**Background**

Builders of model cars, model aircraft and small robot joints need a standard-size digital position servo with metal gears that drops into mounts they already have. We make components on our own moulding and gear lines and sell to brands that add their own name, so the product needs a flat field for a printed mark.

**Goals**

- 15 kg cm class: stall torque 1.42 N m at 4.8 V and 1.69 N m at 7.4 V.
- 300 degrees a second, unloaded, at 4.8 V.
- 180 degrees of commanded travel. Turning the horn by hand right round must break nothing.
- Hold 2.4 kg on a 20 mm horn (0.47 N m) lastingly, in air up to 40 °C.
- Survive occasional stalls on a 20 mm horn.
- No more than 1.5 degrees of play at the horn.
- Factory cost of 6 US dollars or less.

**Constraints**

- 100,000 a year.
- Mount: four 4.5 mm holes on 48.6 × 9.8 mm, open to the ends. The output axis lies on the long centre line, 34.45 mm from the far pair of holes.
- Horn: 25-tooth parallel spline, 5.95 mm across, with an M3 screw.
- Space under the mounting plate: 42 × 22 mm and 30 mm deep, plus 10 mm beyond the output end for the lead. The spline may end up to 20 mm above the plate.
- Mass up to 70 g.
- Supply 4.8 to 7.4 V through a three-way plug of 2.54 mm pitch, rated 3 A. Command pulses of 500 to 2,500 microseconds.
- Splashes, mud and dust, but no immersion.
- Our gear line cuts nothing finer than module 0.3 and grinds no bore under 3 mm.

---

**What the horn asks of the motor**

At 4.8 V the output must turn at 300 degrees a second, which is 50 rpm. Through 258 : 1, a small brushed motor that runs at 13,000 rpm on that voltage would give 302 degrees a second, with almost nothing left for friction in the gears and seal. So ours is wound with fewer turns of thicker wire, for 13,500 rpm. A 17 mm can leaves room for a wall on each side in a case 20.5 wide. With that winding, an iron-cored motor of 17 × 20 gives 3.13 mN m/A. A coreless one would start faster, but the 6 dollar aim rules it out.

With 1.86 ohm in motor, bridge, shunt and lead, 4.8 V passes 2.58 A. If four meshes together return 71%, the stall torque is 8.08 mN m × 258 × 0.71 = 1.48 N m, before the motor's own friction. At 7.4 V the same circuit would pass 4 A, too much for a 3 A plug and a third more than the gears need to bear. So the board limits the current to 2.96 A, which gives about 1.69 N m. That is the load case for everything downstream.

**Folding 258 : 1 into the case**

A worm would give the ratio in fewer stages, but it wastes more torque and tends to lock when the horn is turned by hand. Spur gears can be driven backwards. Three stages would need 6.4 : 1 each. The last one, at module 0.5 with a 13-tooth pinion, would then want an 83-tooth wheel about 42 mm across. Four stages fit: 9 to 48, 11 to 51, 9 to 37 and 13 to 33, or 258 : 1.

Laid out in a row, their centre distances add up to 38.95 mm, and only 30.25 mm lies between the output axis and the far end of the case. So the train folds back and forth between two fixed pins. The first and third gears turn independently on the middle pin, and the second turns on the far pin. The far pin's axis lies only 0.9 mm from the motor's, so that pin can't go down to the deck. It stands on a tower over the motor pinion, and the second wheel is hat-shaped to cover the tower.

The modules are 0.3, 0.3, 0.4 and 0.5, rising with torque. The first would be finer if our hobs allowed it. The output teeth carry 1.69 N m / 8.25 mm = 205 N.

**Which metal where**

The motor's pinion is lightly loaded, so it is brass, pressed on the shaft. The other three are case-hardened 16MnCr5. Each has a stub with the stumps of its teeth left on, pressed into its wheel, so the torque doesn't hang on friction alone. We can't grind such small bores, so they are broached before hardening. The first two gears have 0.05 mm of play on their 1.6 mm pins. The third gets 0.02, because its play shows directly at the horn.

The first wheel is hard-anodised 7075 aluminium and the second is brass. The third sees about 460 MPa at its roots at the current limit, by estimate. That is beyond free-cutting brass, so it is hard-drawn phosphor bronze with a proof stress of 550 MPa. It remains the weakest gear.

The middle pin carries about 300 N at stall. Pressed straight into plastic it would lean, so it is pressed into a 2 mm long brass bush in the deck, and its top stands in a second bush in the cover. Both pins are bought needle rollers.

The output gear holds a toothed wheel, a spline, a bearing recess and a slot for the sensor. Cutting all of that from bar, with a spline that ends near a bearing seat, takes many operations. At 100,000 a year I have it metal injection moulded in one piece, then tapped, hardened, ground at the bearing seats and plated.

**Holding the horn**

The upper bearing is 6 × 10 × 2.5, and its bore passes over the 5.95 spline. The lower one is 6 × 12 × 3, nested in the underside of the output wheel on a fixed plastic journal. Set wholly below the wheel, it would add 1.8 mm of height.

At 1.69 N m a 20 mm horn pulls 84.5 N. Level with the end of the full spline, 13.3 mm above the lower bearing's middle, that becomes 84.5 × 13.3 / 6.65 = 169 N at the upper bearing, and the teeth add some 45. So the upper bearing sees about 215 N of its 218 N static rating, and the lower, when the horn and the teeth pull opposite ways, about 257 of 292. That bears a stall, but a rod fixed on top of the horn pulls higher and takes the upper bearing past its rating.

**Getting the heat out**

A lasting 0.47 N m takes 0.82 A and makes 0.82² × 2.2 ohm = 1.48 W in the warm winding. A case all of plastic is cheapest, but a 1.25 mm plastic wall adds roughly 7 K/W and spreads heat poorly. A milled aluminium case costs too much. So only the middle of the case is aluminium: an extruded 6063 sleeve with a round saddle for the can, sawn and faced to length.

The saddle stands 0.2 mm off the can over roughly 600 mm². Filled with air that gap would cost some 12 K/W, and with heat-conducting paste under 1. I estimate 17 K/W from winding to can, 1 to the sleeve and 13 to the air, so the rise is 1.48 × 31 = 46 K.

The two covers and the core are PBT with 30% glass, moulded with 0.6 degrees of draft. Four long screws from below pass the sleeve and cut their threads in the top cover. They clamp the core and the bottom cover on solid corner lands of the sleeve, not on its thin walls. The top cover carries the mounting tabs and a shallow label field.

Rings of 0.6 mm cord, squeezed 28%, seal both joints. A ring sits under each screw head, another on the shaft, and a rubber grommet grips the lead.

**Sensing, board and lead**

A 5 kilohm potentiometer sits under the deck in line with the output. A magnetic sensor would not wear, but it costs more. The potentiometer has 330 degrees of track and no end stops, and the gears have none either, so turning the horn by hand meets nothing hard. The controller ends the travel. A soft coupling grips the sensor's blade without play.

The board lies flat under the motor and is soldered straight to its tags, with a film between. It carries the controller, a 3.3 V regulator, a four-MOSFET bridge and the shunt. The flat lead makes a slack loop inside, so a pull doesn't reach the solder at once. The sensor's wires are folded, 30 to 37 mm long, so that they can be soldered with the board outside the sleeve.

**Assembly and service**

The pins go into the core first, then the sensor and the motor from below, then the sleeve, the film and the board. The gears drop in from above: first, second, output, third. The output gear has a dimple that shows where its sensor slot lies. The upper bearing, the seals and the top cover follow. The bottom cover then slides up the lead and the four screws close the case. Taking out those screws frees the top cover, and the four gears behind the motor's pinion lift out; replacing the motor means unsoldering the board.

**Check against the brief**

- Stall torque: 1.48 N m at 4.8 V and 1.69 at 7.4 V by calculation; the 71% is to be tested. The motor's own friction, by its speed (4.8 − 4.43) V / 1.76 ohm = 0.21 A, brings them down to about 1.36 and 1.58. Both miss unless the meshes return 76%; at 71% the motor could keep only half its friction at 4.8 V and almost none at 7.4, so the meshes have to improve first, as a higher ratio would cost speed.
- Speed: 13,500 rpm / 258 is 314 degrees a second, which leaves some 4% for friction in the gears and seal. Whether they take less is to be tested; it may fall short. A faster winding would cost torque, so seal and gears would have to run lighter.
- Travel of 180 degrees on a 330 degree track: 75 degrees are spare at each end, but the controller's program, which must end the travel, isn't in the design yet. Turning by hand: no stops to break; recovery from the gap in the track is to be tested.
- Lasting load: the winding reaches about 86 °C in 40 °C air; its limit has to come from the motor's maker; to be tested.
- Occasional stalls: the third wheel is inside its limit, at 460 of 550 MPa, and so, only just, is the upper bearing while the pull stays below the spline's bevelled tip. Level with the tip or above it, the bearing goes past its static rating: a rod 3 mm above the tip loads it with 84.5 × 17 / 6.65 + 45 = 261 N, 1.2 times the rating, and the lower one with about 304 of 292. Bearings that only swing slowly and needn't run silently are commonly allowed up to twice that rating, so both should survive a rare stall, with slight dents in their races. Repeated stalls will wear out the wheel first. A stall also makes 2.96² × 1.76 ohm = 15.4 W in the winding, ten times the lasting load's heat, so the controller's program must cut the current; how soon is to be worked out. To be tested.
- Play: about 1 degree, estimated; to be tested.
- Cost: not costed; quotes for all pieces must be added up before release. The iron-cored motor, the potentiometer, the extruded sleeve and the moulded output gear serve it.
- Volume: moulds, an extrusion die and hobbing suit 100,000 a year.
- Mount, output axis, spline and M3 thread: met as given, with 4.5 mm keyholes on 48.6 × 9.8, the axis 24.3 + 10.15 = 34.45 mm from the far pair, and 25 teeth on 5.95 mm.
- Space: the body is 40.2 × 20.5 and 27.65 deep under the tabs, the grommet reaches 5.6 beyond the end, and the spline ends 17.35 above the plate. Met, with 4.4 mm left to turn the lead.
- Mass: budgeted at 60 g. The pieces add up to a few grams more, and the lead, the board's parts, the paste and the grease bring it close to 70; to be weighed.
- Supply, plug and pulses: 2.96 A at most through a 3 A plug, if the limit is exact. That is only 1% below the rating and leaves the plug almost no margin, so how closely the board holds the limit must be worked out from the tolerances of shunt and comparator. Pulse response is to be tested.
- Splashes and dust: every opening has a seal; to be tested.
- Gear line: no module under 0.3 and no ground bore under 3 mm. Met.
- Label field: 14.8 × 15.4, met.

There is no holding brake. With the supply cut, the horn can be pushed round.

design.py (build123d, millimetres) builds the pieces and their assembly, and ends with product, the parts list, where each made piece names the folder of its shop programs. Its other words: bodies: what moves as one, the first standing still; joins: how the copies of a body hold; joints: a tree, each at 0 in the pose drawn; couples: gears, screws, belts and cables; cables: drawn only; order: each copy with the way it comes from, and how far; show: about six seconds of the product at work; yearly: how many are made in a year; spec: the ratings, loads, sizes and flows of such a product; drives: what moves each axis; tools: tool points with their payload; tolerances: datums, sizes and fits that matter, by piece. Part 1 of 2:

FILE: design.py
"""Servo frame: X along the case toward the output, Y across it, Z along the shaft from the bottom face."""
from math import acos, cos, pi, radians, sin, tan

from build123d import *


# Case
CASE_L, CASE_W, CASE_R = 40.2, 20.5, 0.9  # at the covers' rims; the draft brings the length to 40
DRAFT = 0.6
Z_JOINT, Z_TAB, Z_SHOULDER, Z_PAD = 5.7, 27.65, 36.6, 38.6
SLIP, LEAD_IN = 0.1, 0.3  # play of a moulded register on a moulding
SCREW_X, SCREW_Y = 17.45, 7.6
CORNERS = [(sx * SCREW_X, sy * SCREW_Y) for sx in (1, -1) for sy in (1, -1)]
SCREW_D, SCREW_L, SCREW_THREAD_L, SCREW_HEAD_D, SCREW_HEAD_H = 2, 33, 7, 4, 1.4  # the shank is plain up to its thread
SCREW_CLEAR, SCREW_PILOT, Z_PILOT_END = 2.2, 1.6, 35.3
INSIDE_R = 0.4

# Sleeve. The deck and the bottom cover bear on its four corner lands, round the screws, and not on its thin walls.
# Its saddle wraps the motor's can at 0.2, with heat-conducting paste between: 620 mm2, under 1 K/W.
SLEEVE_L, SLEEVE_W, SLEEVE_R, SLEEVE_WALL = 40, 20.3, 1.6, 1.25
SLEEVE_H = Z_TAB - Z_JOINT
BORE_L, BORE_W, BORE_R = SLEEVE_L - 2 * SLEEVE_WALL, SLEEVE_W - 2 * SLEEVE_WALL, 0.25
SADDLE_D, SADDLE_END, LAND_R, PORT_D, PORT_SLIT = 17.4, -7, 2.1, 2.4, 1.4
PLAY_ACROSS, PLAY_ALONG = 0.15, 0.3  # a side; the extrusion holds 0.15 across and 0.3 along on the whole size
REGISTER_W, REGISTER_START, REGISTER_END = BORE_W - 2 * PLAY_ACROSS, SADDLE_END + PLAY_ALONG, SCREW_X - LAND_R - PLAY_ALONG

# Standard servo mount: four keyholes on 48.6 x 9.8
TAB_SPAN, TAB_T, TAB_R = 54.4, 2.5, 2
MOUNT_X, MOUNT_Y, MOUNT_D, MOUNT_SLOT = 48.6, 9.8, 4.5, 2.6
RIB_W, RIB_H, RIB_TOE, MOUTH_R, TAB_EDGE = 1.1, 1.5, 0.3, 0.3, 0.15

# Top cover
SHOULDER_EDGE, UPRIGHT_R = 0.55, 0.75
PAD_W, PAD_END, PAD_R, PAD_EDGE = 18.3, -19.2, 2.4, 0.8
STEP_D, Z_STEP, STEP_EDGE, BOSS_D, Z_BOSS, BOSS_EDGE = 13.4, 39.6, 0.35, 10.7, 40.7, 0.2
LABEL_X, LABEL_L, LABEL_W, LABEL_R, LABEL_T = -4.5, 14.6, 15.2, 1.8, 0.1
Z_LEDGE, Z_CEILING, VAULT_W, VAULT_END = 35.3, 37.2, 16.3, -18
POST_R = 1.7
SHAFT_HOLE, GLAND_D, Z_GLAND = 6.3, 7.65, 40.1
SEAT_BOSS_D, BUSH_BOSS_D = 12.4, 5.8

# Bottom cover
FLOOR_T, RECESS, RECESS_R, RECESS_DEEP, BOTTOM_EDGE = 1.4, 4.9, 1.5, 1.4, 0.25
DIMPLE_D, DIMPLE_DEEP, GATE_D = 2.6, 0.35, 1
LIP_T, LIP_H, LEDGE_W, LEDGE_Y, LEDGE_X, TRAY_POST_R = 0.6, 0.6, 0.8, 7, 10.2, 2
TRAY_L, TRAY_W, TRAY_R = 36.1, REGISTER_W - 2 * LIP_T, 0.45

# Seals: 28% squeeze in the case joints, 20% under the screw heads, 18% on the shaft
# Each joint's ring is stretched 4% and hugs the inner wall of its seat, so that it lies on the middle of the sleeve's wall
SEAL_CORD, SEAL_DEEP, SEAL_GROOVE, SEAL_INSET = 0.6, 0.43, 0.78, 0.65
SEAL_L, SEAL_W, SEAL_R = SLEEVE_L - 2 * SEAL_INSET, SLEEVE_W - 2 * SEAL_INSET, SLEEVE_R - SEAL_INSET
SCREW_RING, SCREW_CORD, SCREW_GLAND_D, SCREW_GLAND_DEEP = 1.8, 0.5, 3.1, 0.4  # the ring grips its screw's plain shank
SHAFT_CORD = 1

# Gear train, 258 : 1. Each gear: module, teeth, profile shift, outside diameter, and what its teeth are thinned by
# Teeth, bores and bushes together leave 1 degree of backlash at the output
FAST_PLAY, SLOW_PLAY, MOULDED_PLAY = 0.03, 0.015, 0.03
MOTOR_PINION = (0.3, 9, 0.45, 3.5, FAST_PLAY)
WHEEL_1 = (0.3, 48, -0.45, 14.7, FAST_PLAY)
PINION_1 = (0.3, 11, 0.45, 4.15, FAST_PLAY)
WHEEL_2 = (0.3, 51, 0.1, 15.9, FAST_PLAY)
PINION_2 = (0.4, 9, 0.45, 4.65, SLOW_PLAY)
WHEEL_3 = (0.4, 37, 0.2, 15.75, SLOW_PLAY)  # hard-drawn CuSn8, proof stress 550 MPa; its roots see 460 at the current limit and 130 at the lasting load
PINION_3 = (0.5, 13, 0.3, 7.75, SLOW_PLAY)
OUTPUT_WHEEL = (0.5, 33, -0.3, 17.2, MOULDED_PLAY)
PRESSURE_ANGLE = 20
SPLINE_TEETH, SPLINE_D, SPLINE_ROOT, SPLINE_LAND = 25, 5.95, 5.3, 0.2  # standard 25-tooth servo horn spline, parallel
X_OUT, OUT_TO_MID, MID_TO_FAR, MID_TO_MOTOR = 10.15, 11.5, 9.45, 8.55
X_MID = X_OUT - OUT_TO_MID
X_FAR, X_MOTOR = X_MID - MID_TO_FAR, X_MID - MID_TO_MOTOR
PIN_D, PIN_EDGE, LONG_PIN_L, SHORT_PIN_L, Z_SHORT_PIN = 1.6, 0.2, 11.8, 7.2, 30.5
PIN_HOLE, PIN_CLEAR, PIN_ROOM = PIN_D - 0.015, PIN_D + 0.25, 0.1
GEAR_BORE, CLOSE_BORE = PIN_D + 0.05, PIN_D + 0.02  # only the third gear's play tells at the output, and its bore is the close one
END_PLAY, EDGE, BORE_EDGE = 0.05, 0.1, 0.15
BITE = 0.08  # interference by which each hardened, toothed stub cuts into its wheel
Z_WHEEL_1, WHEEL_1_T, PINION_1_L, STUB_1_D = 28.05, 1, 2.8, 3.5
Z_WHEEL_2, WHEEL_2_T, HAT_D, HAT_H, HAT_BORE, HAT_ROOF, HAT_R, HAT_FOOT_R = 29.4, 1.1, 10.4, 4.5, 8, 1.4, 0.6, 0.4
PINION_2_L, STUB_2_D = 3.8, 3.5  # it runs past both faces of the third wheel
Z_PINION_2 = Z_WHEEL_2 + HAT_H - HAT_ROOF
Z_PINION_3, PINION_3_L, WHEEL_3_T, STUB_3_D = Z_WHEEL_1 + PINION_1_L + END_PLAY, 5.2, 1.8, 6
Z_WHEEL_3 = Z_PINION_3 + PINION_3_L - WHEEL_3_T
MOTOR_PINION_L, Z_MOTOR_PINION = 2.3, 27
BUSH_D, BUSH_L, BUSH_BORE, BUSH_EDGE, BUSH_PRESS = 3.5, 1.4, PIN_D + 0.01, 0.2, 0.04
BUSHES = [(X_MID, 0, Z_PINION_3 + PINION_3_L + END_PLAY), (X_FAR, 0, Z_PINION_2 + PINION_2_L + 2 * END_PLAY)]  # the far one clears the third wheel by 0.3
# The middle pin is pressed into the deck bush, which holds it upright and takes its bending at stall down to 700 MPa
DECK_BUSH_D, DECK_BUSH_L, DECK_BUSH_BORE, DECK_BUSH_LEDGE = 4, 2, PIN_D - 0.02, 0.5
Z_DECK_BUSH = Z_WHEEL_1 - END_PLAY - DECK_BUSH_L

BEARING_BORE, UPPER_D, UPPER_W, LOWER_D, LOWER_W = 6, 10, 2.5, 12, 3
UPPER_BEARING, LOWER_BEARING = (UPPER_D, UPPER_W, 0.55, 1.2, 10), (LOWER_D, LOWER_W, 0.85, 1.6, 9)  # outside, width, ring, ball, balls
Z_LOWER_BEARING, Z_UPPER_BEARING, OUTPUT_FLOAT = 29.5, 36.4, 0.15  # end float
Z_JOURNAL_END, Z_SEAT = Z_LOWER_BEARING + LOWER_W - EDGE, Z_UPPER_BEARING + UPPER_W + OUTPUT_FLOAT
SEAT_D, SHAFT_D = LOWER_D - 0.01, BEARING_BORE - 0.01  # the lower bearing is pressed in by its outer ring; the upper one slides on by hand
HUB_D, Z_OUTPUT_WHEEL, OUTPUT_WHEEL_T, TOOTH_EDGE = 14, 30.7, 3.2, 0.3
COLLAR_D, Z_SPLINE, Z_TIP, TIP_EDGE, TIP_L = 6.7, 40.2, 45, 0.45, 0.7
HORN_THREAD, HORN_THREAD_DEEP, HORN_TAP_DRILL, HORN_DRILL_DEEP, HORN_SINK = 3, 6, 2.5, 7.3, 3.6  # M3 horn screw
RELIEF_D, RELIEF_DEEP, SLOT_L, SLOT_W, SLOT_DEEP = 10.6, 0.3, 5.4, 3.6, 2.4
MARK_X, MARK_D, MARK_DEEP = -6.2, 1.2, 0.3  # a dimple in line with the slot, by which the gear is clocked to the sensor's blade
# The coupling grips the blade only across its flats, and fills 80% of its room
COUPLING_H, COUPLING_SLOT_L, COUPLING_GRIP, BLADE_EDGE = 2.2, 3.8, 0.1, 0.4

# Core
DECK_L, DECK_W, DECK_R = SEAL_L - SEAL_GROOVE, SEAL_W - SEAL_GROOVE, SEAL_R - SEAL_GROOVE / 2
Z_DECK, Z_CORNER_PAD, CORNER_PAD_X, CORNER_PAD_Y, CORNER_PAD_SWEEP = 28.5, 29, 14.2, 3.7, 8.3  # a flange thick enough to fill
WELL_D, Z_WELL, THRUST_D = 15.6, 27.8, 3.6
Z_MOTOR, Z_SKIRT, SKIRT_T, SKIRT_START, FOOT_L, FOOT_W, FOOT_Y = 25.4, 6.8, 1.3, 5, 1.6, 1.5, 7.4
TOWER_D, TOWER_RISE, CAVE_D, Z_CAVE = 7.4, 0.25, 4, 29.7
JOURNAL_D, SENSOR_HOLE, SOCKET_D, POT_BOSS_D = 5.98, 3.4, 7.9, 3.6
GATE_BAY_X, GATE_BAY_W, GATE_BAY_DEEP = 7, 5, 0.6  # the gate is trimmed in a bay of the deck's edge, clear of the seal and the cover's register

# Motor, 17 mm can
MOTOR_D, MOTOR_L, MOTOR_CAP_D, MOTOR_CAP_L, MOTOR_SHAFT = 17, 20, 15, 1, 1.5
MOTOR_PINION_BORE = MOTOR_SHAFT - 0.015  # broached to H6 and pressed on the h6 shaft
NOSE_D, NOSE_H, TAIL_D, TAIL_H = 5, 1.2, 4, 1.4  # the nose is a push fit in the deck: the first mesh keeps its centres within 0.06
PEG_X, PEG_HOLE, PEG_D, PEG_H = -5.3, 2, 1.8, 1  # a peg of the deck enters the one hole in its face, which fixes the side of its plus tag
MOTOR_SCREW_Y, MOTOR_SCREW_D, MOTOR_SCREW_L, Z_MOTOR_SCREW, MOTOR_THREAD_DEEP = 5.8, 1.6, 4, 27, 3
TAG_Y, TAG_W, TAG_T, TAG_L = 5.9, 1.6, 0.3, 2.2

# Potentiometer, 5 k
Z_POT, POT_D, POT_H, POT_PLATE, POT_BUSH_D, POT_BUSH_H = 21, 10, 5.7, 0.8, 5.5, 2.5
POT_EAR_PITCH, POT_EAR_ANGLE, POT_SHAFT, POT_BLADE = 13.4, 60, 3, 1.55
POT_SCREW_D, POT_SCREW_L, POT_PILOT, POT_PILOT_DEEP = 1.6, 5, 1.25, 5
POT_TAG_PITCH, POT_TAG_OUT, Z_POT_TAG = 2.2, 1.5, 16.3
POT_KEY_W, POT_KEY_OUT, POT_KEY_H = 1.2, 3.8, 1.2  # a key on its bush lets it in one way only
POT_EARS = [(s * POT_EAR_PITCH / 2 * cos(radians(POT_EAR_ANGLE)), s * POT_EAR_PITCH / 2 * sin(radians(POT_EAR_ANGLE))) for s in (1, -1)]

# Board and insulators
FILM_T, FILM_HOLE, FILM_NOTCH = 0.2, 4.2, 3.2
BOARD_L, BOARD_W, BOARD_T, BOARD_R = 30.4, 15.8, 1, 1
Z_BOARD = Z_MOTOR - MOTOR_L - FILM_T - BOARD_T
TAIL_HOLE, TAG_HOLE, LEAD_HOLE, LEAD_PAD_X, LEAD_PAD_PITCH = 4.4, 1.9, 1, 2.4, 1.9
SENSE_HOLE, SENSE_X, SENSE_PITCH = 0.8, 7.4, 1.6
LEAD_GAP_X, LEAD_GAP_W = 12.2, 5.6  # the lead rises through a gap in the board's end
FOAM_L, FOAM_W, FOAM_T, FOAM_R = 7, 6, 2, 1  # on the potentiometer's back, where the loop of the lead lies against it

# Lead, grommet and plug
WIRE_D, SENSE_WIRE_D, Z_LEAD = 1.4, 0.8, 4.2
LEAD_BEND, SENSE_BEND = 3 * WIRE_D, 3 * SENSE_WIRE_D
SENSE_FOLD_X, SENSE_FOLD_Y, SENSE_FOLD_PITCH = 12.3, 5, 1
NOTCH_W, NOTCH_H, FLANGE_W, FLANGE_H, FLANGE_T = 6, 2 * (Z_JOINT - Z_LEAD), 7.6, 4.4, 1
NECK_SQUEEZE, WEB_T = 0.4, 0.6  # a fifth of the neck's rubber, which seals the notch and grips the lead
SPOUT_W, SPOUT_H, SPOUT_L, GROMMET_R = 6.4, 3.2, 4.6, 0.7
PLUG_L, PLUG_W, PLUG_T, PLUG_PITCH, PLUG_PIN = 14, 7.9, 2.6, 2.54, 0.9  # JR servo plug for 0.64 square pins
CONTACT_W, CONTACT_L, PLUG_FRONT = 1.6, 11, 1

UP = (Align.CENTER, Align.CENTER, Align.MIN)
DOWN = (Align.CENTER, Align.CENTER, Align.MAX)


def level(z):
    return Plane.XY.offset(z)


def half_section(points):
    """The section of a round piece, from (radius, height) corners."""
    with BuildSketch(Plane.XZ) as section:
        with BuildLine():
            Polyline(*points, close=True)
        make_face()
    return section.sketch


def lead_in(d, z, way, size=LEAD_IN):
    """The cone that breaks the mouth of a bore at height z, which runs up (1) or down (-1) from there."""
    with BuildPart() as cone:
        revolve(half_section([(0, z), (d / 2 + size, z), (d / 2 - size, z + 2 * way * size), (0, z + 2 * way * size)]))
    return cone.part


def tooth_gaps(gear, z):
    """What the hob takes from a blank; the first tooth points along +X."""
    module, teeth, shift, outside, thinning = gear
    pitch, pressure = module * teeth / 2, radians(PRESSURE_ANGLE)
    base, root, tip = pitch * cos(pressure), pitch + module * (shift - 1.25), outside / 2 + 0.01
    thickness = module * (pi / 2 + 2 * shift * tan(pressure)) - thinning

    def flank(r, side, tooth):
        roll = acos(min(base / r, 1))
        half = thickness / (2 * pitch) + tan(pressure) - pressure - tan(roll) + roll
        a = 2 * pi * tooth / teeth + side * half
        return r * cos(a), r * sin(a)

    start = max(base, root + 0.35 * module)
    radii = (start, (start + tip) / 2, tip)
    with BuildSketch(level(z)) as gaps:
        Circle(tip + 1)
        with BuildLine():
            for k in range(teeth):
                for side in (-1, 1):
                    ThreePointArc(*[flank(r, side, k) for r in radii])
                RadiusArc(flank(tip, -1, k), flank(tip, 1, k), -tip)
                gap = (2 * k + 1) * pi / teeth
                ThreePointArc(flank(start, 1, k), (root * cos(gap), root * sin(gap)), flank(start, -1, k + 1))
        make_face(mode=Mode.SUBTRACT)
    return gaps.sketch


def corner_squares(z, reach, radius):
    """Four squares that take in the corners, from `reach` inside each case screw outward."""
    side = 10
    with BuildSketch(level(z)) as squares:
        with GridLocations(2 * (SCREW_X - reach) + side, 2 * (SCREW_Y - reach) + side, 2, 2):
            RectangleRounded(side, side, radius)
    return squares.sketch


def pad_outline(z, width, end, radius):
    """Round about the output, square with round corners at the far end."""
    with BuildSketch(level(z)) as pad:
        with BuildLine():
            Polyline((X_OUT, width / 2), (end, width / 2), (end, -width / 2), (X_OUT, -width / 2))
            ThreePointArc((X_OUT, -width / 2), (X_OUT + width / 2, 0), (X_OUT, width / 2))
        make_face()
        fillet(pad.vertices().group_by(Axis.X)[0], radius)
    return pad.sketch


def is_corner(sketch, vertex):
    """Whether the two edges that end there meet at an angle."""
    first, second = [edge % t for edge in sketch.edges() for t in (0, 1) if (edge @ t - Vector(vertex)).length < 1e-5]
    return first.cross(second).length > 0.01


def seal_track(z):
    with BuildSketch(level(z)) as track:
        RectangleRounded(SEAL_L + SEAL_GROOVE, SEAL_W + SEAL_GROOVE, SEAL_R + SEAL_GROOVE / 2)
        RectangleRounded(DECK_L, DECK_W, DECK_R, mode=Mode.SUBTRACT)
    return track.sketch


def make_top_cover():
    with BuildPart() as room:  # the gear room
        with BuildSketch(level(Z_TAB)):
            RectangleRounded(DECK_L + SLIP, DECK_W + SLIP, DECK_R)
        extrude(amount=Z_LEDGE - Z_TAB, taper=DRAFT)
        fillet(room.edges().group_by(Axis.Z)[-1], INSIDE_R / 2)
        extrude(pad_outline(Z_LEDGE, VAULT_W, VAULT_END, PAD_R), Z_CEILING - Z_LEDGE)
        fillet(room.edges().group_by(Axis.Z)[-1], INSIDE_R)
        extrude(corner_squares(Z_CORNER_PAD, POST_R, POST_R), Z_PAD - Z_CORNER_PAD, taper=-DRAFT, mode=Mode.SUBTRACT)
        with Locations((X_OUT, 0, Z_UPPER_BEARING)):
            Cylinder(SEAT_BOSS_D / 2, Z_CEILING - Z_UPPER_BEARING, align=UP, mode=Mode.SUBTRACT)
        with Locations(*[(x, y, z + EDGE) for x, y, z in BUSHES]):
            Cylinder(BUSH_BOSS_D / 2, BUSH_L, align=UP, mode=Mode.SUBTRACT)
        with BuildSketch(level(Z_TAB)):  # rebate for the upper seal
            RectangleRounded(SEAL_L + SEAL_GROOVE, SEAL_W + SEAL_GROOVE, SEAL_R + SEAL_GROOVE / 2)
        extrude(amount=SEAL_DEEP)
    with BuildPart() as tabs:
        with BuildSketch(level(Z_TAB)):
            RectangleRounded(TAB_SPAN, CASE_W, TAB_R)
        extrude(amount=TAB_T, taper=DRAFT)
        chamfer(tabs.edges().group_by(Axis.Z)[-1], TAB_EDGE)
        with BuildSketch(level(Z_TAB)) as keyholes:
            with GridLocations(MOUNT_X, MOUNT_Y, 2, 2):
                Circle(MOUNT_D / 2)
            with GridLocations(TAB_SPAN, MOUNT_Y, 2, 2):
                Rectangle(TAB_SPAN - MOUNT_X, MOUNT_SLOT)
            with GridLocations(TAB_SPAN + 1, MOUNT_Y, 2, 2):
                Rectangle(1, MOUNT_D)
            on_flank = keyholes.vertices().filter_by(lambda v: abs(abs(abs(v.Y) - MOUNT_Y / 2) - MOUNT_SLOT / 2) < 1e-6)
            fillet(on_flank.filter_by(lambda v: abs(v.X) < TAB_SPAN / 2 + EDGE), MOUTH_R)
        extrude(amount=TAB_T, mode=Mode.SUBTRACT)
    with BuildPart() as cover:
        with BuildSketch(level(Z_TAB)):
            RectangleRounded(CASE_L, CASE_W, UPRIGHT_R)
        extrude(amount=Z_SHOULDER - Z_TAB, taper=DRAFT)
        chamfer(cover.edges().group_by(Axis.Z)[-1], SHOULDER_EDGE)
        extrude(pad_outline(Z_SHOULDER, PAD_W, PAD_END, PAD_R), Z_PAD - Z_SHOULDER)
        chamfer(cover.edges().group_by(Axis.Z)[-1], PAD_EDGE)
        for d, z, edge in ((STEP_D, Z_STEP, STEP_EDGE), (BOSS_D, Z_BOSS, BOSS_EDGE)):
            with Locations((X_OUT, 0, Z_PAD)):
                Cylinder(d / 2, z - Z_PAD, align=UP)
            fillet(cover.edges().group_by(Axis.Z)[-1], edge)
        with BuildSketch(level(Z_PAD)):
            with Locations((LABEL_X, 0)):
                RectangleRounded(LABEL_L + 2 * SLIP, LABEL_W + 2 * SLIP, LABEL_R + SLIP)
        extrude(amount=-LABEL_T, mode=Mode.SUBTRACT)
        add(tabs.part)
        for side in (1, -1):  # a round-backed rib slopes down each tab
            wall = CASE_L / 2 - LEAD_IN
            slope = Vector(side * (TAB_SPAN / 2 - RIB_TOE - wall), 0, -RIB_H - EDGE)
            with BuildSketch(Plane.YZ.offset(side * wall)):
                with Locations((0, Z_TAB + TAB_T + RIB_H)):
                    RectangleRounded(RIB_W, TAB_T - 2 * EDGE, 0.4 * RIB_W, align=(Align.CENTER, Align.MAX))
            extrude(amount=slope.length, dir=slope.normalized())
        add(room.part, mode=Mode.SUBTRACT)
        with Locations((X_OUT, 0, Z_UPPER_BEARING)):  # bearing seat, seal gland and shaft hole
            for d, z in ((UPPER_D, Z_SEAT), (GLAND_D, Z_GLAND), (SHAFT_HOLE, Z_BOSS)):
                Cylinder(d / 2, z - Z_UPPER_BEARING, align=UP, mode=Mode.SUBTRACT)
        with Locations((X_OUT, 0)):
            add(lead_in(UPPER_D, Z_UPPER_BEARING, 1), mode=Mode.SUBTRACT)
            add(lead_in(GLAND_D, Z_SEAT, 1, 0.2), mode=Mode.SUBTRACT)
        with Locations(*BUSHES):
            Cylinder(BUSH_D / 2, BUSH_L, align=UP, mode=Mode.SUBTRACT)
            add(lead_in(BUSH_D, EDGE, 1, 0.2), mode=Mode.SUBTRACT)
        with Locations((X_MID, 0, Z_DECK_BUSH + LONG_PIN_L + PIN_ROOM)):
            Cylinder(PIN_CLEAR / 2, BUSH_L, align=DOWN, mode=Mode.SUBTRACT)
        with Locations(*[(x, y, Z_CORNER_PAD) for x, y in CORNERS]):
            Cylinder(SCREW_PILOT / 2, Z_PILOT_END - Z_CORNER_PAD, align=UP, mode=Mode.SUBTRACT)
            add(lead_in(SCREW_PILOT, 0, 1), mode=Mode.SUBTRACT)
    return cover.part


def make_label():
    with BuildPart() as label:
        with BuildSketch():
            RectangleRounded(LABEL_L, LABEL_W, LABEL_R)
        extrude(amount=LABEL_T)
    return label.part


def sleeve_room(z, across=0, along=0):
    """Round at the motor, square with a land in each corner at the output; smaller by the play for what enters it."""
    with BuildSketch(level(z)) as room:
        with Locations((SADDLE_END + along, 0)):
            Rectangle(BORE_L / 2 - SADDLE_END - 2 * along, BORE_W - 2 * across, align=(Align.MIN, Align.CENTER))
        add(corner_squares(0, LAND_R + along, LAND_R + along), mode=Mode.SUBTRACT)
        with Locations((X_MOTOR, 0)):
            Circle(SADDLE_D / 2 - across)
    return room.sketch


def make_sleeve():
    with BuildSketch() as bore:
        add(sleeve_room(0))
        for x, y in CORNERS:  # an open port for each case screw
            with Locations(Pos(x, y) * Rot(0, 0, 45 if x * y > 0 else -45)):
                Circle(PORT_D / 2)
                Rectangle(PORT_D, PORT_SLIT, align=(Align.MAX if x > 0 else Align.MIN, Align.CENTER))
        fillet(bore.vertices().filter_by(lambda v: is_corner(bore.sketch, v)), BORE_R)
    with BuildPart() as sleeve:
        with BuildSketch():
            RectangleRounded(SLEEVE_L, SLEEVE_W, SLEEVE_R)
            add(bore.sketch, mode=Mode.SUBTRACT)
        extrude(amount=SLEEVE_H)
    return sleeve.part


def make_bottom_cover():
    with BuildPart() as room:
        with BuildSketch(level(Z_JOINT + LIP_H)):
            RectangleRounded(TRAY_L, TRAY_W, TRAY_R)
        extrude(amount=FLOOR_T - Z_JOINT - LIP_H, taper=DRAFT)
        fillet(room.edges().group_by(Axis.Z)[0], INSIDE_R)
        behind = RECESS + 1 - (CASE_L / 2 - SCREW_X)
        extrude(corner_squares(0, behind, RECESS_R + 1), RECESS_DEEP + FLOOR_T, mode=Mode.SUBTRACT)
        extrude(corner_squares(Z_JOINT, TRAY_POST_R, TRAY_POST_R), -Z_JOINT, taper=-DRAFT, mode=Mode.SUBTRACT)
        with BuildSketch(level(FLOOR_T)):  # ledges under the board's free end
            with Locations(*[(LEDGE_X, s * (LEDGE_Y + 1)) for s in (1, -1)]):
                Rectangle(LEDGE_W, 2)
        extrude(amount=Z_BOARD - FLOOR_T, mode=Mode.SUBTRACT)
    with BuildPart() as cover:
        with BuildSketch(level(Z_JOINT)):
            RectangleRounded(CASE_L, CASE_W, CASE_R)
        extrude(amount=-Z_JOINT, taper=DRAFT)
        fillet(cover.edges().group_by(Axis.Z)[0], BOTTOM_EDGE)
        with BuildSketch(level(Z_JOINT)):  # two lips enter the sleeve between its saddle and its lands
            with Locations((REGISTER_START, 0)):
                RectangleRounded(REGISTER_END - REGISTER_START, REGISTER_W, LEAD_IN, align=(Align.MIN, Align.CENTER))
        extrude(amount=LIP_H)
        chamfer(cover.edges().group_by(Axis.Z)[-1], 0.2)
        add(room.part, mode=Mode.SUBTRACT)
        extrude(seal_track(Z_JOINT), -SEAL_DEEP, mode=Mode.SUBTRACT)
        extrude(corner_squares(0, RECESS - (CASE_L / 2 - SCREW_X), RECESS_R), RECESS_DEEP, mode=Mode.SUBTRACT)
        with Locations(*[(x, y, RECESS_DEEP) for x, y in CORNERS]):
            Cylinder(SCREW_CLEAR / 2, Z_JOINT, align=UP, mode=Mode.SUBTRACT)
            Cylinder(SCREW_GLAND_D / 2, SCREW_GLAND_DEEP, align=UP, mode=Mode.SUBTRACT)
        with Locations((CASE_L / 2, 0, Z_LEAD - NOTCH_H / 2)):  # notch for the grommet
            Box(CASE_L - TRAY_L + 1, NOTCH_W, Z_JOINT, align=UP, mode=Mode.SUBTRACT)
        Cone(DIMPLE_D / 2, DIMPLE_D / 2 - DIMPLE_DEEP, DIMPLE_DEEP, align=UP, mode=Mode.SUBTRACT)
        Cylinder(GATE_D / 2, DIMPLE_DEEP, align=UP)
    return cover.part


def make_core():
    with BuildPart() as skirt:  # two legs guide the core into the sleeve, and their feet keep the board on its ledges
        with BuildSketch(level(Z_MOTOR + LEAD_IN)):
            with Locations(*[(SKIRT_START, s * (REGISTER_W - SKIRT_T) / 2) for s in (1, -1)]):
                RectangleRounded(REGISTER_END - SKIRT_START - 2 * LEAD_IN, SKIRT_T, INSIDE_R, align=(Align.MIN, Align.CENTER))
        extrude(amount=Z_SKIRT - Z_MOTOR - LEAD_IN, taper=DRAFT)
        with BuildSketch(level(Z_MOTOR)):
            with Locations((LEDGE_X, FOOT_Y), (LEDGE_X, -FOOT_Y)):
                Rectangle(FOOT_L, FOOT_W)
        extrude(amount=Z_BOARD + BOARD_T + SLIP - Z_MOTOR, taper=DRAFT)
    with BuildPart() as tower:  # carries the far pin over the motor pinion
        with BuildSketch(level(Z_WELL)):
            with Locations((X_FAR, 0)):
                Circle(TOWER_D / 2)
        extrude(amount=Z_PINION_2 - END_PLAY - TOWER_RISE - Z_WELL, taper=DRAFT)
        with Locations((X_FAR, 0, Z_PINION_2 - END_PLAY)):
            Cylinder(THRUST_D / 2, TOWER_RISE, align=DOWN)
    with BuildPart() as core:
        extrude(sleeve_room(Z_MOTOR, PLAY_ACROSS, PLAY_ALONG), Z_TAB - Z_MOTOR)  # the deck's register in the sleeve
        chamfer(core.edges().group_by(Axis.Z)[0], LEAD_IN)
        add(skirt.part)
        with BuildSketch(level(Z_TAB)):
            RectangleRounded(DECK_L, DECK_W, DECK_R)
        extrude(amount=Z_CORNER_PAD - Z_TAB)
        chamfer(core.edges().group_by(Axis.Z)[-1], 0.15)
        with BuildSketch(level(Z_DECK)):  # leaves the four corner pads standing
            Rectangle(2 * CORNER_PAD_X, CASE_W)
            Rectangle(CASE_L, 2 * CORNER_PAD_Y)
            with Locations((X_FAR, 0), (-X_FAR, 0)):
                Circle(CORNER_PAD_SWEEP)
        extrude(amount=Z_CORNER_PAD - Z_DECK, mode=Mode.SUBTRACT)
        with BuildSketch(level(Z_TAB)):
            with Locations((GATE_BAY_X, DECK_W / 2)):
                RectangleRounded(GATE_BAY_W, 2 * GATE_BAY_DEEP, INSIDE_R)
        extrude(amount=Z_DECK - Z_TAB, mode=Mode.SUBTRACT)
        add(tower.part)
        with BuildSketch(level(Z_WELL)):  # room for gear 1
            with Locations((X_MID, 0)):
                Circle(WELL_D / 2)
        extrude(amount=Z_PINION_2 - Z_WELL, taper=-DRAFT, mode=Mode.SUBTRACT)
        with Locations((X_MID, 0, Z_WELL)):
            Cylinder(BUSH_BOSS_D / 2, Z_DECK_BUSH + DECK_BUSH_L - EDGE - Z_WELL, align=UP)
        with Locations((X_OUT, 0, Z_DECK)):  # journal of the lower bearing
            Cylinder(COLLAR_D / 2, Z_LOWER_BEARING - Z_DECK, align=UP)
            Cylinder(JOURNAL_D / 2, Z_JOURNAL_END - Z_DECK, align=UP)
        chamfer(core.edges().filter_by(GeomType.CIRCLE).filter_by(lambda e: abs(e.radius - JOURNAL_D / 2) < 1e-6).sort_by(Axis.Z)[-1], LEAD_IN)
        with Locations((X_OUT, 0, Z_POT)):  # socket and screw bosses of the potentiometer
            Cone(SOCKET_D / 2, SOCKET_D / 2 + EDGE, Z_MOTOR - Z_POT, align=UP)
            with Locations(*POT_EARS):
                Cone(POT_BOSS_D / 2, POT_BOSS_D / 2 + EDGE, Z_MOTOR - Z_POT, align=UP)
        with BuildSketch(level(Z_MOTOR)):
            with Locations((X_OUT, 0)):
                Rectangle(POT_EAR_PITCH, SKIRT_T, rotation=POT_EAR_ANGLE)
            with Locations(*[(X_OUT + x, y * (BORE_W / 2 - SKIRT_T) / abs(y)) for x, y in POT_EARS]):
                Rectangle(POT_BOSS_D - 0.6, 1.6)
        extrude(amount=Z_POT - Z_MOTOR, taper=DRAFT)
        with Locations((X_OUT, 0, Z_POT)):
            Cylinder((POT_BUSH_D + SLIP) / 2, POT_BUSH_H + LEAD_IN, align=UP, mode=Mode.SUBTRACT)
            add(lead_in(POT_BUSH_D + SLIP, 0, 1), mode=Mode.SUBTRACT)
            Box(SOCKET_D / 2 + LEAD_IN, POT_KEY_W + 2 * SLIP, POT_KEY_H + LEAD_IN, align=(Align.MAX, Align.CENTER, Align.MIN), mode=Mode.SUBTRACT)
            Cone(SENSOR_HOLE / 2 + 0.2, SENSOR_HOLE / 2, Z_PINION_2 - Z_POT, align=UP, mode=Mode.SUBTRACT)
            with Locations(*POT_EARS):
                Cylinder(POT_PILOT / 2, POT_PILOT_DEEP, align=UP, mode=Mode.SUBTRACT)
        with Locations((X_MOTOR, 0, Z_MOTOR)):  # motor pilot, pinion cave and screw seats
            with Locations((PEG_X, 0)):
                Cone(PEG_D / 2 - 2 * EDGE, PEG_D / 2, PEG_H, align=DOWN)
            Cylinder(NOSE_D / 2, NOSE_H + 2 * EDGE, align=UP, mode=Mode.SUBTRACT)
            add(lead_in(NOSE_D, 0, 1), mode=Mode.SUBTRACT)
            Cylinder(CAVE_D / 2, Z_CAVE - Z_MOTOR, align=UP, mode=Mode.SUBTRACT)
        with Locations(*[(X_MOTOR, s * MOTOR_SCREW_Y, Z_DECK) for s in (1, -1)]):
            CounterBoreHole(MOTOR_SCREW_D / 2 + EDGE, MOTOR_SCREW_D + EDGE, Z_DECK - Z_MOTOR_SCREW, Z_DECK - Z_MOTOR)
        with Locations((X_MID, 0, Z_DECK_BUSH)):  # the middle pin carries 300 N at stall, and stands in a bush at each end
            Cylinder(DECK_BUSH_D / 2, DECK_BUSH_L, align=UP, mode=Mode.SUBTRACT)
            Cylinder(DECK_BUSH_D / 2 - DECK_BUSH_LEDGE, Z_DECK_BUSH - Z_MOTOR, align=DOWN, mode=Mode.SUBTRACT)
            add(lead_in(DECK_BUSH_D, DECK_BUSH_L - EDGE, -1, 0.2), mode=Mode.SUBTRACT)
        with Locations((X_FAR, 0, Z_PINION_2 - END_PLAY)):
            Cylinder(PIN_HOLE / 2, Z_PINION_2 - END_PLAY - Z_SHORT_PIN, align=DOWN, mode=Mode.SUBTRACT)
            add(lead_in(PIN_HOLE, 0, -1, EDGE), mode=Mode.SUBTRACT)
        with Locations(*[(x, y, Z_TAB) for x, y in CORNERS]):
            Cylinder(SCREW_CLEAR / 2, Z_CORNER_PAD - Z_TAB, align=UP, mode=Mode.SUBTRACT)
    return core.part


def disc_section(bore, outside, thickness):
    r, big = bore / 2, outside / 2
    return [(r, 0), (big, 0), (big, thickness), (r, thickness)]


def make_flat_wheel(gear, bore, thickness):
    with BuildPart() as wheel:
        revolve(half_section(disc_section(bore, gear[3], thickness)))
        add(lead_in(bore, thickness, -1, BORE_EDGE), mode=Mode.SUBTRACT)
        extrude(tooth_gaps(gear, 0), thickness, mode=Mode.SUBTRACT)
    return wheel.part


def make_wheel_1():
    return make_flat_wheel(WHEEL_1, STUB_1_D, WHEEL_1_T)


def make_wheel_3():
    return make_flat_wheel(WHEEL_3, STUB_3_D, WHEEL_3_T)


def make_wheel_2():
    """Hat-shaped, so that it covers the tower."""
    with BuildPart() as wheel:
        Cylinder(WHEEL_2[3] / 2, WHEEL_2_T, align=UP)
        Cylinder(HAT_D / 2, HAT_H, align=UP)
        fillet(wheel.edges().group_by(Axis.Z)[-1], HAT_R)
        fillet(wheel.edges().filter_by(GeomType.CIRCLE).group_by(Axis.Z)[1].sort_by(SortBy.RADIUS)[0], HAT_FOOT_R)
        Cylinder(HAT_BORE / 2, HAT_H - HAT_ROOF, align=UP, mode=Mode.SUBTRACT)
        Cylinder(STUB_2_D / 2, HAT_H, align=UP, mode=Mode.SUBTRACT)
        add(lead_in(STUB_2_D, HAT_H, -1, BORE_EDGE), mode=Mode.SUBTRACT)
        extrude(tooth_gaps(WHEEL_2, 0), WHEEL_2_T, mode=Mode.SUBTRACT)
    return wheel.part


def pinion_section(gear, length, stub_d, stub_l, bore):
    """The stub lies at the bottom; the stumps of its teeth bite into the wheel."""
    r, stub, big = bore / 2, (stub_d + BITE) / 2, gear[3] / 2
    return [(r, 0), (stub - EDGE, 0), (stub, EDGE), (stub, stub_l), (big, stub_l), (big, length), (r, length)]


def make_pinion(gear, length, stub_d, stub_l, bore):
    with BuildPart() as pinion:
        revolve(half_section(pinion_section(gear, length, stub_d, stub_l, bore)))
        add(lead_in(bore, 0, 1, BORE_EDGE), mode=Mode.SUBTRACT)
        extrude(tooth_gaps(gear, 0), length, mode=Mode.SUBTRACT)
    return pinion.part


def make_pinion_1():
    return make_pinion(PINION_1, PINION_1_L, STUB_1_D, WHEEL_1_T, GEAR_BORE)


def make_pinion_2():
    return make_pinion(PINION_2, PINION_2_L, STUB_2_D, HAT_ROOF, GEAR_BORE)


def make_pinion_3():
    return make_pinion(PINION_3, PINION_3_L, STUB_3_D, WHEEL_3_T, CLOSE_BORE)


def make_motor_pinion():
    return make_flat_wheel(MOTOR_PINION, MOTOR_PINION_BORE, MOTOR_PINION_L)


def output_section():
    """From the foot of the hub to the end of the spline, heights from the foot."""
    wheel, tip, spline, journal = Z_OUTPUT_WHEEL - Z_LOWER_BEARING, OUTPUT_WHEEL[3] / 2, SPLINE_D / 2, SHAFT_D / 2
    top, collar, neck, end = wheel + OUTPUT_WHEEL_T, Z_UPPER_BEARING - Z_LOWER_BEARING, Z_SPLINE - Z_LOWER_BEARING, Z_TIP - Z_LOWER_BEARING
    return [(HUB_D / 2, 0), (HUB_D / 2, wheel), (tip - TOOTH_EDGE, wheel), (tip, wheel + TOOTH_EDGE), (tip, top - TOOTH_EDGE), (tip - TOOTH_EDGE, top),
            (COLLAR_D / 2, top), (COLLAR_D / 2, collar), (journal, collar), (journal, neck),
            (journal, end - TIP_L), (spline - TIP_EDGE, end)]


def spline_outline(z):
    pitch, land = 2 * pi / SPLINE_TEETH, SPLINE_LAND / SPLINE_D
    tooth = ((SPLINE_D, -land), (SPLINE_D, land), (SPLINE_ROOT, pitch / 2 - land / 2), (SPLINE_ROOT, pitch / 2 + land / 2))
    with BuildSketch(level(z)) as outline:
        Polygon(*[(d / 2 * cos(k * pitch + a), d / 2 * sin(k * pitch + a)) for k in range(SPLINE_TEETH) for d, a in tooth], align=None)
    return outline.sketch


def make_output_gear():
    wheel, foot, end = (z - Z_LOWER_BEARING for z in (Z_OUTPUT_WHEEL, Z_SPLINE, Z_TIP))
    with BuildPart() as gear:
        extrude(spline_outline(foot), end - foot)
        Cylinder(OUTPUT_WHEEL[3], foot, align=UP)
        revolve(half_section([(0, 0), *output_section(), (0, end)]), mode=Mode.INTERSECT)
        Cylinder(SEAT_D / 2, LOWER_W, align=UP, mode=Mode.SUBTRACT)
        add(lead_in(SEAT_D, 0, 1), mode=Mode.SUBTRACT)
        Cylinder(RELIEF_D / 2, LOWER_W + RELIEF_DEEP, align=UP, mode=Mode.SUBTRACT)
        with BuildSketch(level(LOWER_W + RELIEF_DEEP)):  # takes the sensor coupling
            SlotOverall(SLOT_L, SLOT_W)
        extrude(amount=SLOT_DEEP, mode=Mode.SUBTRACT)
        chamfer(gear.faces().filter_by(Plane.XY).sort_by_distance((0, 0, LOWER_W))[0].inner_wires()[0].edges(), 0.2)
        with Locations((MARK_X, 0, wheel + OUTPUT_WHEEL_T)):
            Cone(MARK_D / 2 - MARK_DEEP, MARK_D / 2, MARK_DEEP, align=DOWN, mode=Mode.SUBTRACT)
        with Locations((0, 0, end)):
            CounterSinkHole(HORN_THREAD / 2, HORN_SINK / 2, HORN_THREAD_DEEP, 90)
            Hole(HORN_TAP_DRILL / 2, HORN_DRILL_DEEP)
        extrude(tooth_gaps(OUTPUT_WHEEL, wheel), OUTPUT_WHEEL_T, mode=Mode.SUBTRACT)
    return gear.part


def make_sensor_coupling():
    """Drives the potentiometer without play, and gives where the two axes are out of line. Its slot opens in a funnel toward the blade."""
    slot = POT_BLADE - COUPLING_GRIP
    with BuildPart() as coupling:
        with BuildSketch():
            SlotOverall(SLOT_L + COUPLING_GRIP, SLOT_W + COUPLING_GRIP)
        extrude(amount=COUPLING_H)
        chamfer(coupling.edges().group_by(Axis.Z)[-1], LEAD_IN)
        with BuildPart(mode=Mode.SUBTRACT):
            with BuildSketch(Plane.YZ):
                half = [(slot / 2 + LEAD_IN, 0), (slot / 2, 2 * LEAD_IN), (slot / 2, COUPLING_H)]
                Polygon(*half, *[(-y, z) for y, z in half[::-1]], align=None)
            extrude(amount=COUPLING_SLOT_L / 2, both=True)
            Cylinder(COUPLING_SLOT_L / 2, COUPLING_H, align=UP, mode=Mode.INTERSECT)
    return coupling.part


def make_bush(outside, length, bore):
    """Knurled outside; the pin enters at z = 0."""
    with BuildPart() as bush:
        Cylinder((outside + BUSH_PRESS) / 2, length, align=UP)
        chamfer(bush.edges().group_by(Axis.Z)[-1], BUSH_EDGE)
        Cylinder(bore / 2, length, align=UP, mode=Mode.SUBTRACT)
        add(lead_in(bore, 0, 1), mode=Mode.SUBTRACT)
    return bush.part


def make_pin_bush():
    return make_bush(BUSH_D, BUSH_L, BUSH_BORE)


def make_deck_bush():
    return make_bush(DECK_BUSH_D, DECK_BUSH_L, DECK_BUSH_BORE)


def make_pin(length):
    with BuildPart() as pin:
        Cylinder(PIN_D / 2, length, align=UP)
        chamfer(pin.edges().filter_by(GeomType.CIRCLE), PIN_EDGE)
    return pin.part


def make_inner_ring(bearing):
    outside, width, thickness, ball, _ = bearing
    with BuildPart() as ring:
        revolve(half_section(disc_section(BEARING_BORE, BEARING_BORE + 2 * thickness, width)))
        chamfer(ring.edges().filter_by(GeomType.CIRCLE).group_by(SortBy.RADIUS)[0], EDGE)
        with Locations((0, 0, width / 2)):
            Torus((BEARING_BORE + outside) / 4, ball / 2 + 0.02, mode=Mode.SUBTRACT)
    return ring.part


def make_outer_ring(bearing):
    outside, width, thickness, ball, balls = bearing
    race = (BEARING_BORE + outside) / 4
    with BuildPart() as ring:
        revolve(half_section(disc_section(outside - 2 * thickness, outside, width)))
        chamfer(ring.edges().filter_by(GeomType.CIRCLE).group_by(SortBy.RADIUS)[-1], EDGE)
        with Locations((0, 0, width / 2)):
            Cylinder(race + 0.2, 0.3)
            Cylinder(race - 0.2, 0.3, mode=Mode.SUBTRACT)
            with PolarLocations(race, balls):
                Sphere(ball / 2, rotation=(0, 0, 45))
    return ring.part


def make_motor():
    """The mounting face lies at z = 0."""
    with BuildPart() as motor:
        Cylinder(MOTOR_D / 2, MOTOR_L - MOTOR_CAP_L, align=DOWN)
        fillet(motor.edges().group_by(Axis.Z)[-1], 0.6)
        Cylinder(MOTOR_CAP_D / 2, MOTOR_L, align=DOWN)
        Cylinder(NOSE_D / 2, NOSE_H, align=UP)
        with Locations((0, 0, -MOTOR_L)):
            Cylinder(TAIL_D / 2, TAIL_H, align=DOWN)
            with Locations((0, TAG_Y), (0, -TAG_Y)):
                Box(TAG_W, TAG_T, TAG_L, align=DOWN)
            Cylinder(MOTOR_SHAFT / 2 + 0.02, MOTOR_L + NOSE_H, align=UP, mode=Mode.SUBTRACT)
        with Locations((0, MOTOR_SCREW_Y), (0, -MOTOR_SCREW_Y)):
            Cylinder(MOTOR_SCREW_D / 2, MOTOR_THREAD_DEEP + 0.5, align=DOWN, mode=Mode.SUBTRACT)
        with Locations((PEG_X, 0)):
            Cylinder(PEG_HOLE / 2, 2 * PEG_H, align=DOWN, mode=Mode.SUBTRACT)
        with Locations((0, 0, -MOTOR_L / 2)):
            Cylinder(MOTOR_D / 2 - 2.8, MOTOR_L - 7.5, mode=Mode.SUBTRACT)
    return motor.part


def make_motor_rotor():
    with BuildPart() as rotor:
        with Locations((0, 0, END_PLAY - MOTOR_L)):
            Cylinder(MOTOR_SHAFT / 2, Z_MOTOR_PINION + MOTOR_PINION_L - Z_MOTOR + MOTOR_L - END_PLAY, align=UP)
        chamfer(rotor.edges().group_by(Axis.Z)[-1], 0.15)
        with Locations((0, 0, -MOTOR_L / 2)):  # armature
            Cylinder(MOTOR_D / 2 - 3, MOTOR_L - 7.7)
    return rotor.part

def make_potentiometer():
    """The mounting face lies at z = 0."""
    with BuildPart() as pot:
        Cylinder(POT_D / 2, POT_H, align=DOWN)
        with BuildSketch():
            SlotCenterToCenter(POT_EAR_PITCH, POT_BOSS_D - 0.4, rotation=POT_EAR_ANGLE)
            with Locations(*POT_EARS):
                Circle(POT_SCREW_D / 2 + EDGE, mode=Mode.SUBTRACT)
        extrude(amount=-POT_PLATE)
        Cylinder(POT_BUSH_D / 2, POT_BUSH_H, align=UP)
        Box(POT_KEY_OUT, POT_KEY_W, POT_KEY_H, align=(Align.MAX, Align.CENTER, Align.MIN))
        with Locations((0, 0, Z_POT_TAG - Z_POT)):
            with GridLocations(0, POT_TAG_PITCH, 1, 3):
                Box(POT_D / 2 + POT_TAG_OUT, 1, 0.3, align=(Align.MAX, Align.CENTER, Align.CENTER))
        with Locations((0, 0, -3)):
            Cylinder(POT_SHAFT / 2 + 0.02, POT_BUSH_H + 3, align=UP, mode=Mode.SUBTRACT)
            Cylinder(POT_D / 2 - 1, 1.2, align=DOWN, mode=Mode.SUBTRACT)
    return pot.part


def make_potentiometer_shaft():
    blade = Z_LOWER_BEARING + LOWER_W - Z_POT
    with BuildPart() as shaft:
        with Locations((0, 0, -3 - END_PLAY)):
            Cylinder(POT_D / 2 - 1.2, 1.2 - 2 * END_PLAY, align=DOWN)  # wiper disc
            Cylinder(POT_SHAFT / 2, 3 + blade + SLOT_DEEP, align=UP)
        with Locations((0, 0, blade)):
            with GridLocations(0, POT_BLADE + POT_SHAFT, 1, 2):
                Box(POT_SHAFT, POT_SHAFT, SLOT_DEEP, align=UP, mode=Mode.SUBTRACT)
        chamfer(shaft.edges().group_by(Axis.Z)[-1], BLADE_EDGE)
    return shaft.part


def make_screw(d, length, head_d, head_h, point):
    """Pan head with a cross recess; the head bears at z = 0."""
    with BuildPart() as screw:
        Cylinder(head_d / 2, head_h, align=UP)
        fillet(screw.edges().group_by(Axis.Z)[-1], head_h * 0.6)
        revolve(half_section([(0, 0), (0, -length), (d / 2 - point / 2, -length), (d / 2, point - length), (d / 2, 0)]))
        for turn in (0, 90):
            with BuildSketch(Plane.XZ.rotated((0, 0, turn))):
                Polygon((-0.3 * head_d, head_h), (-0.1 * d, 0.2), (0.1 * d, 0.2), (0.3 * head_d, head_h), align=None)
            extrude(amount=0.13 * d, both=True, mode=Mode.SUBTRACT)
    return screw.part


def make_o_ring(bore, cord):
    with BuildPart() as ring:
        Torus((bore + cord) / 2, cord / 2)
    return ring.part


def make_case_seal():
    """An O-ring, stretched round the joint."""
    with BuildSketch() as track:
        RectangleRounded(SEAL_L, SEAL_W, SEAL_R)
    with BuildPart() as seal:
        with BuildSketch(Plane.XZ):
            with Locations((SEAL_L / 2, 0)):
                Circle(SEAL_CORD / 2)
        sweep(path=track.sketch.wire())
    return seal.part


def lead_section(x):
    """The flat lead's three cores and the webs between them."""
    with BuildSketch(Plane.YZ.offset(x)) as section:
        with GridLocations(WIRE_D, 0, 3, 1):
            Circle(WIRE_D / 2)
        Rectangle(2 * WIRE_D, WEB_T)
    return section.sketch


def make_grommet():
    """Its neck starts at the inside of the bottom cover's wall, x = 0; the lead runs along +X."""
    neck = (CASE_L - TRAY_L) / 2
    with BuildPart() as grommet:
        Box(neck, NOTCH_W + NECK_SQUEEZE, NOTCH_H + NECK_SQUEEZE, align=(Align.MIN, Align.CENTER, Align.CENTER))
        for x in (-FLANGE_T, neck):
            with BuildSketch(Plane.YZ.offset(x)):
                RectangleRounded(FLANGE_W, FLANGE_H, GROMMET_R)
            extrude(amount=FLANGE_T)
        with BuildSketch(Plane.YZ.offset(neck + FLANGE_T)):
            RectangleRounded(SPOUT_W, SPOUT_H, GROMMET_R)
        extrude(amount=SPOUT_L)
        fillet(grommet.edges().group_by(Axis.X)[-1], LEAD_IN)
        with Locations(((SEAL_L - TRAY_L) / 2, 0, NOTCH_H / 2 - SEAL_DEEP)):  # the lower seal runs on across the neck
            Box(SEAL_GROOVE, FLANGE_W, NOTCH_H, align=UP, mode=Mode.SUBTRACT)
        extrude(lead_section(-FLANGE_T), neck + 2 * FLANGE_T + SPOUT_L, mode=Mode.SUBTRACT)
    return grommet.part


def sense_pad(k):
    """Where the potentiometer's wire k enters the board, in the servo's frame."""
    return SENSE_X + k * SENSE_PITCH, SENSE_FOLD_Y + k * SENSE_FOLD_PITCH


def make_board():
    """It lies face down, its parts toward the bottom cover."""
    with BuildPart() as board:
        with BuildSketch():
            RectangleRounded(BOARD_L, BOARD_W, BOARD_R)
            with Locations((LEAD_GAP_X, 0)):
                RectangleRounded(BOARD_L, LEAD_GAP_W, BOARD_R, align=(Align.MIN, Align.CENTER), mode=Mode.SUBTRACT)
            with Locations((X_MOTOR, 0)):
                Circle(TAIL_HOLE / 2, mode=Mode.SUBTRACT)
            with Locations((X_MOTOR, TAG_Y), (X_MOTOR, -TAG_Y)):
                Circle(TAG_HOLE / 2, mode=Mode.SUBTRACT)
            with Locations(*[(x, -y) for x, y in map(sense_pad, (-1, 0, 1))]):
                Circle(SENSE_HOLE / 2, mode=Mode.SUBTRACT)
            with Locations(*[(LEAD_PAD_X, k * LEAD_PAD_PITCH) for k in (-1, 0, 1)]):
                Circle(LEAD_HOLE / 2, mode=Mode.SUBTRACT)
        extrude(amount=BOARD_T)
    return board.part


def make_film():
    with BuildPart() as film:
        with BuildSketch():
            Circle(MOTOR_CAP_D / 2)
            Circle(FILM_HOLE / 2, mode=Mode.SUBTRACT)
            with GridLocations(0, 2 * (TAG_Y - 0.5) + 4, 1, 2):
                RectangleRounded(FILM_NOTCH, 4, 0.5, mode=Mode.SUBTRACT)
        extrude(amount=FILM_T)
    return film.part


def make_foam_pad():
    with BuildPart() as pad:
        with BuildSketch():
            RectangleRounded(FOAM_L, FOAM_W, FOAM_R)
        extrude(amount=FOAM_T)
    return pad.part


def make_plug():
    """The mouths lie at z = 0, the wires enter at -PLUG_L; the latch windows face -Y."""
    with BuildPart() as plug:
        Box(PLUG_W, PLUG_T, PLUG_L, align=DOWN)
        chamfer(plug.edges().filter_by(Axis.Z).group_by(Axis.Y)[-1], LEAD_IN)  # key
        with GridLocations(PLUG_PITCH, 0, 3, 1):
            Box(PLUG_PIN, PLUG_PIN, PLUG_L, align=DOWN, mode=Mode.SUBTRACT)
            with Locations((0, 0, -PLUG_FRONT)):
                Box(CONTACT_W + END_PLAY, CONTACT_W + END_PLAY, PLUG_L, align=DOWN, mode=Mode.SUBTRACT)
            with Locations((0, -PLUG_T / 2, -4.5)):
                Box(CONTACT_W - EDGE, PLUG_T, 2.2, align=DOWN, mode=Mode.SUBTRACT)
                with GridLocations(CONTACT_W - 0.4, 0, 2, 1):
                    Box(0.3, PLUG_T, 5.5, align=DOWN, mode=Mode.SUBTRACT)
        with BuildSketch():
            with GridLocations(PLUG_PITCH, 0, 3, 1):
                Rectangle(CONTACT_W, CONTACT_W)
        extrude(amount=-0.5, taper=40, mode=Mode.SUBTRACT)
    return plug.part


def make_contact():
    with BuildPart() as contact:
        Box(CONTACT_W, CONTACT_W, CONTACT_L, align=DOWN)
        with Locations((0, -CONTACT_W / 2, -3.7)):  # barb
            Box(0.8, 0.7, 1.9, align=DOWN)
        Box(CONTACT_W - 0.4, CONTACT_W - 0.4, 5, align=DOWN, mode=Mode.SUBTRACT)
        with Locations((0, 0, -CONTACT_L)):
            Cylinder(WIRE_D / 2, 3, align=UP, mode=Mode.SUBTRACT)
    return contact.part


LYING = Pos(0, 0, CASE_W / 2) * Rot(90, 0, 0)
OUT, IN = (0, -1, 0), (0, 1, 0)


def at(x=0, y=0, z=0, turn=0, over=False):
    return LYING * Pos(x, y, z) * Rot(0, 0, turn) * Rot(180 * over, 0, 0)


def point(x, y, z):
    return tuple(at(x, y, z).position)


def half_pitch(gear):
    return 180 / gear[1]


COIL = [
    (29.4, -6.2, 10.5, -0.1, 0.1, 1), (31.8, -12, 11.5, 0.1, 0.1, 1), (33.6, -19.8, 11.4, 0.4, 0.2, 0.9),
    (37.4, -23.3, 11, 0.3, 0.3, 0.9), (42.2, -22.9, 9.7, 0.2, 0.2, 1), (45.4, -18.4, 8.4, 0.2, -0.1, 1),
    (47.2, -12.5, 9.9, 0.1, -0.3, 1), (46.1, -8.8, 10.9, 0.1, -0.3, 1), (42, -6, 12.2, 0.1, -0.2, 1),
    (37.1, -3.3, 13.2, 0.2, -0.1, 1), (31.3, -3.3, 14.6, 0.3, -0.4, 0.9), (28.2, -5.5, 15.2, 0.5, -0.2, 0.8),
    (27.1, -9.1, 15.5, 0.5, 0, 0.9), (28.5, -13.8, 14.9, 0.2, 0, 1), (31.5, -19.6, 14.1, 0.3, 0.1, 1),
    (35.8, -23.7, 13.3, 0.4, 0.3, 0.9), (41.1, -24.7, 11.8, 0.3, 0.3, 0.9), (46.8, -22.5, 9.4, 0.4, 0.1, 0.9),
    (50, -18.1, 7.4, 0.3, -0.1, 0.9), (51.5, -9.7, 8.5, 0.5, -0.1, 0.9), (47.9, -4.6, 9.7, 0.4, 0.1, 0.9),
    (41.7, -2.4, 11.7, 0.3, 0.2, 0.9), (37, 1, 11.8, 0.2, 0.4, 0.9), (32, 1.7, 12.4, 0.2, 0.4, 0.9),
    (26.5, -1.2, 14.8, 0.3, 0.3, 0.9), (22.9, -6.8, 18.6, 0.4, 0.3, 0.8), (22.9, -12.2, 20.9, 0.5, 0.3, 0.8),
    (25.4, -17.1, 20.9, 0.5, 0.2, 0.8), (29.6, -20.8, 19.3, 0.5, 0.2, 0.8), (34.7, -23.6, 16.9, 0.5, 0.2, 0.9),
    (39.9, -25.6, 14.8, 0.4, 0.2, 0.9), (45.3, -25.4, 12.4, 0.4, 0, 0.9), (49.5, -23.1, 10.6, 0.5, 0, 0.8),
    (52.2, -18.2, 7.8, 0.6, 0.5, 0.7), (51.6, -14.2, 2.5, 0.8, 0.6, 0.3), (48.1, -9.8, 1, 0.8, 0.6, 0.1),
    (45.1, -4.7, 3.4, 1, 0, 0.2), (46.1, -0.9, 9, 1, -0.1, -0.1), (46.1, -0.8, 13.1, 1, -0.3, 0.1),
    (44.9, -3.2, 16.2, 0.8, -0.5, -0.1), (42.4, -7.4, 17.2, 0.6, -0.6, -0.5), (38.5, -9.3, 17, 0.3, -0.7, -0.7),
    (34.7, -8.5, 15.4, 0.2, -0.6, -0.8), (27.8, -2.2, 8, 0.7, -0.6, -0.1), (35.2, -4.8, 0.8, -0.5, -0.8, 0),
]
PLUG_MOUTH, PLUG_WAY, PLUG_ACROSS = (43.3, -27.8, 20.4), Vector(-0.26, -0.73, 0.63), Vector(0.88, -0.45, -0.16)
PLUG_PLACE = Plane(PLUG_MOUTH, x_dir=PLUG_WAY.cross(PLUG_ACROSS).cross(PLUG_WAY), z_dir=PLUG_WAY).location


def lead_wire(k, colour):
    """From its hole in the board over a slack loop of 25 mm, through the grommet and the coil into its contact; k counts across the lead."""
    along, way, mouth, pad_y, y = (1, 0, 0), PLUG_WAY.normalized(), TRAY_L / 2 - FLANGE_T, k * LEAD_PAD_PITCH, k * WIRE_D
    inside = [(point(LEAD_PAD_X, pad_y, Z_BOARD), OUT), (point(LEAD_PAD_X, pad_y, Z_LEAD + LEAD_BEND), OUT),
              (point(LEAD_PAD_X + LEAD_BEND, y, Z_LEAD + 2 * LEAD_BEND), along), (point(mouth - 2 * LEAD_BEND, y, Z_LEAD + 2 * LEAD_BEND), along),
              (point(mouth - LEAD_BEND, y, Z_LEAD + LEAD_BEND), IN), (point(mouth, y, Z_LEAD), along),
              (point(CASE_L / 2 + FLANGE_T + SPOUT_L, y, Z_LEAD), along)]
    coil = [Vector(inside[-1][0]), *[Vector(row[:3]) + Vector(row[3:]).normalized() * k * WIRE_D for row in COIL]]
    fan, *plug = [(PLUG_PLACE * Pos(k * pitch, 0, z)).position for pitch, z in ((2.1, -PLUG_L - 3), (PLUG_PITCH, -PLUG_L), (PLUG_PITCH, 1 - PLUG_FRONT - CONTACT_L))]
    coil.append(fan)
    through = [["case", p, heading] for p, heading in inside]
    through += [["case", tuple(p), tuple((after - before).normalized())] for before, p, after in zip(coil, coil[1:], coil[2:])]
    through += [["case", tuple(p), tuple(way)] for p in (fan, *plug)]
    return {"d": WIRE_D, "finish": colour, "through": through}
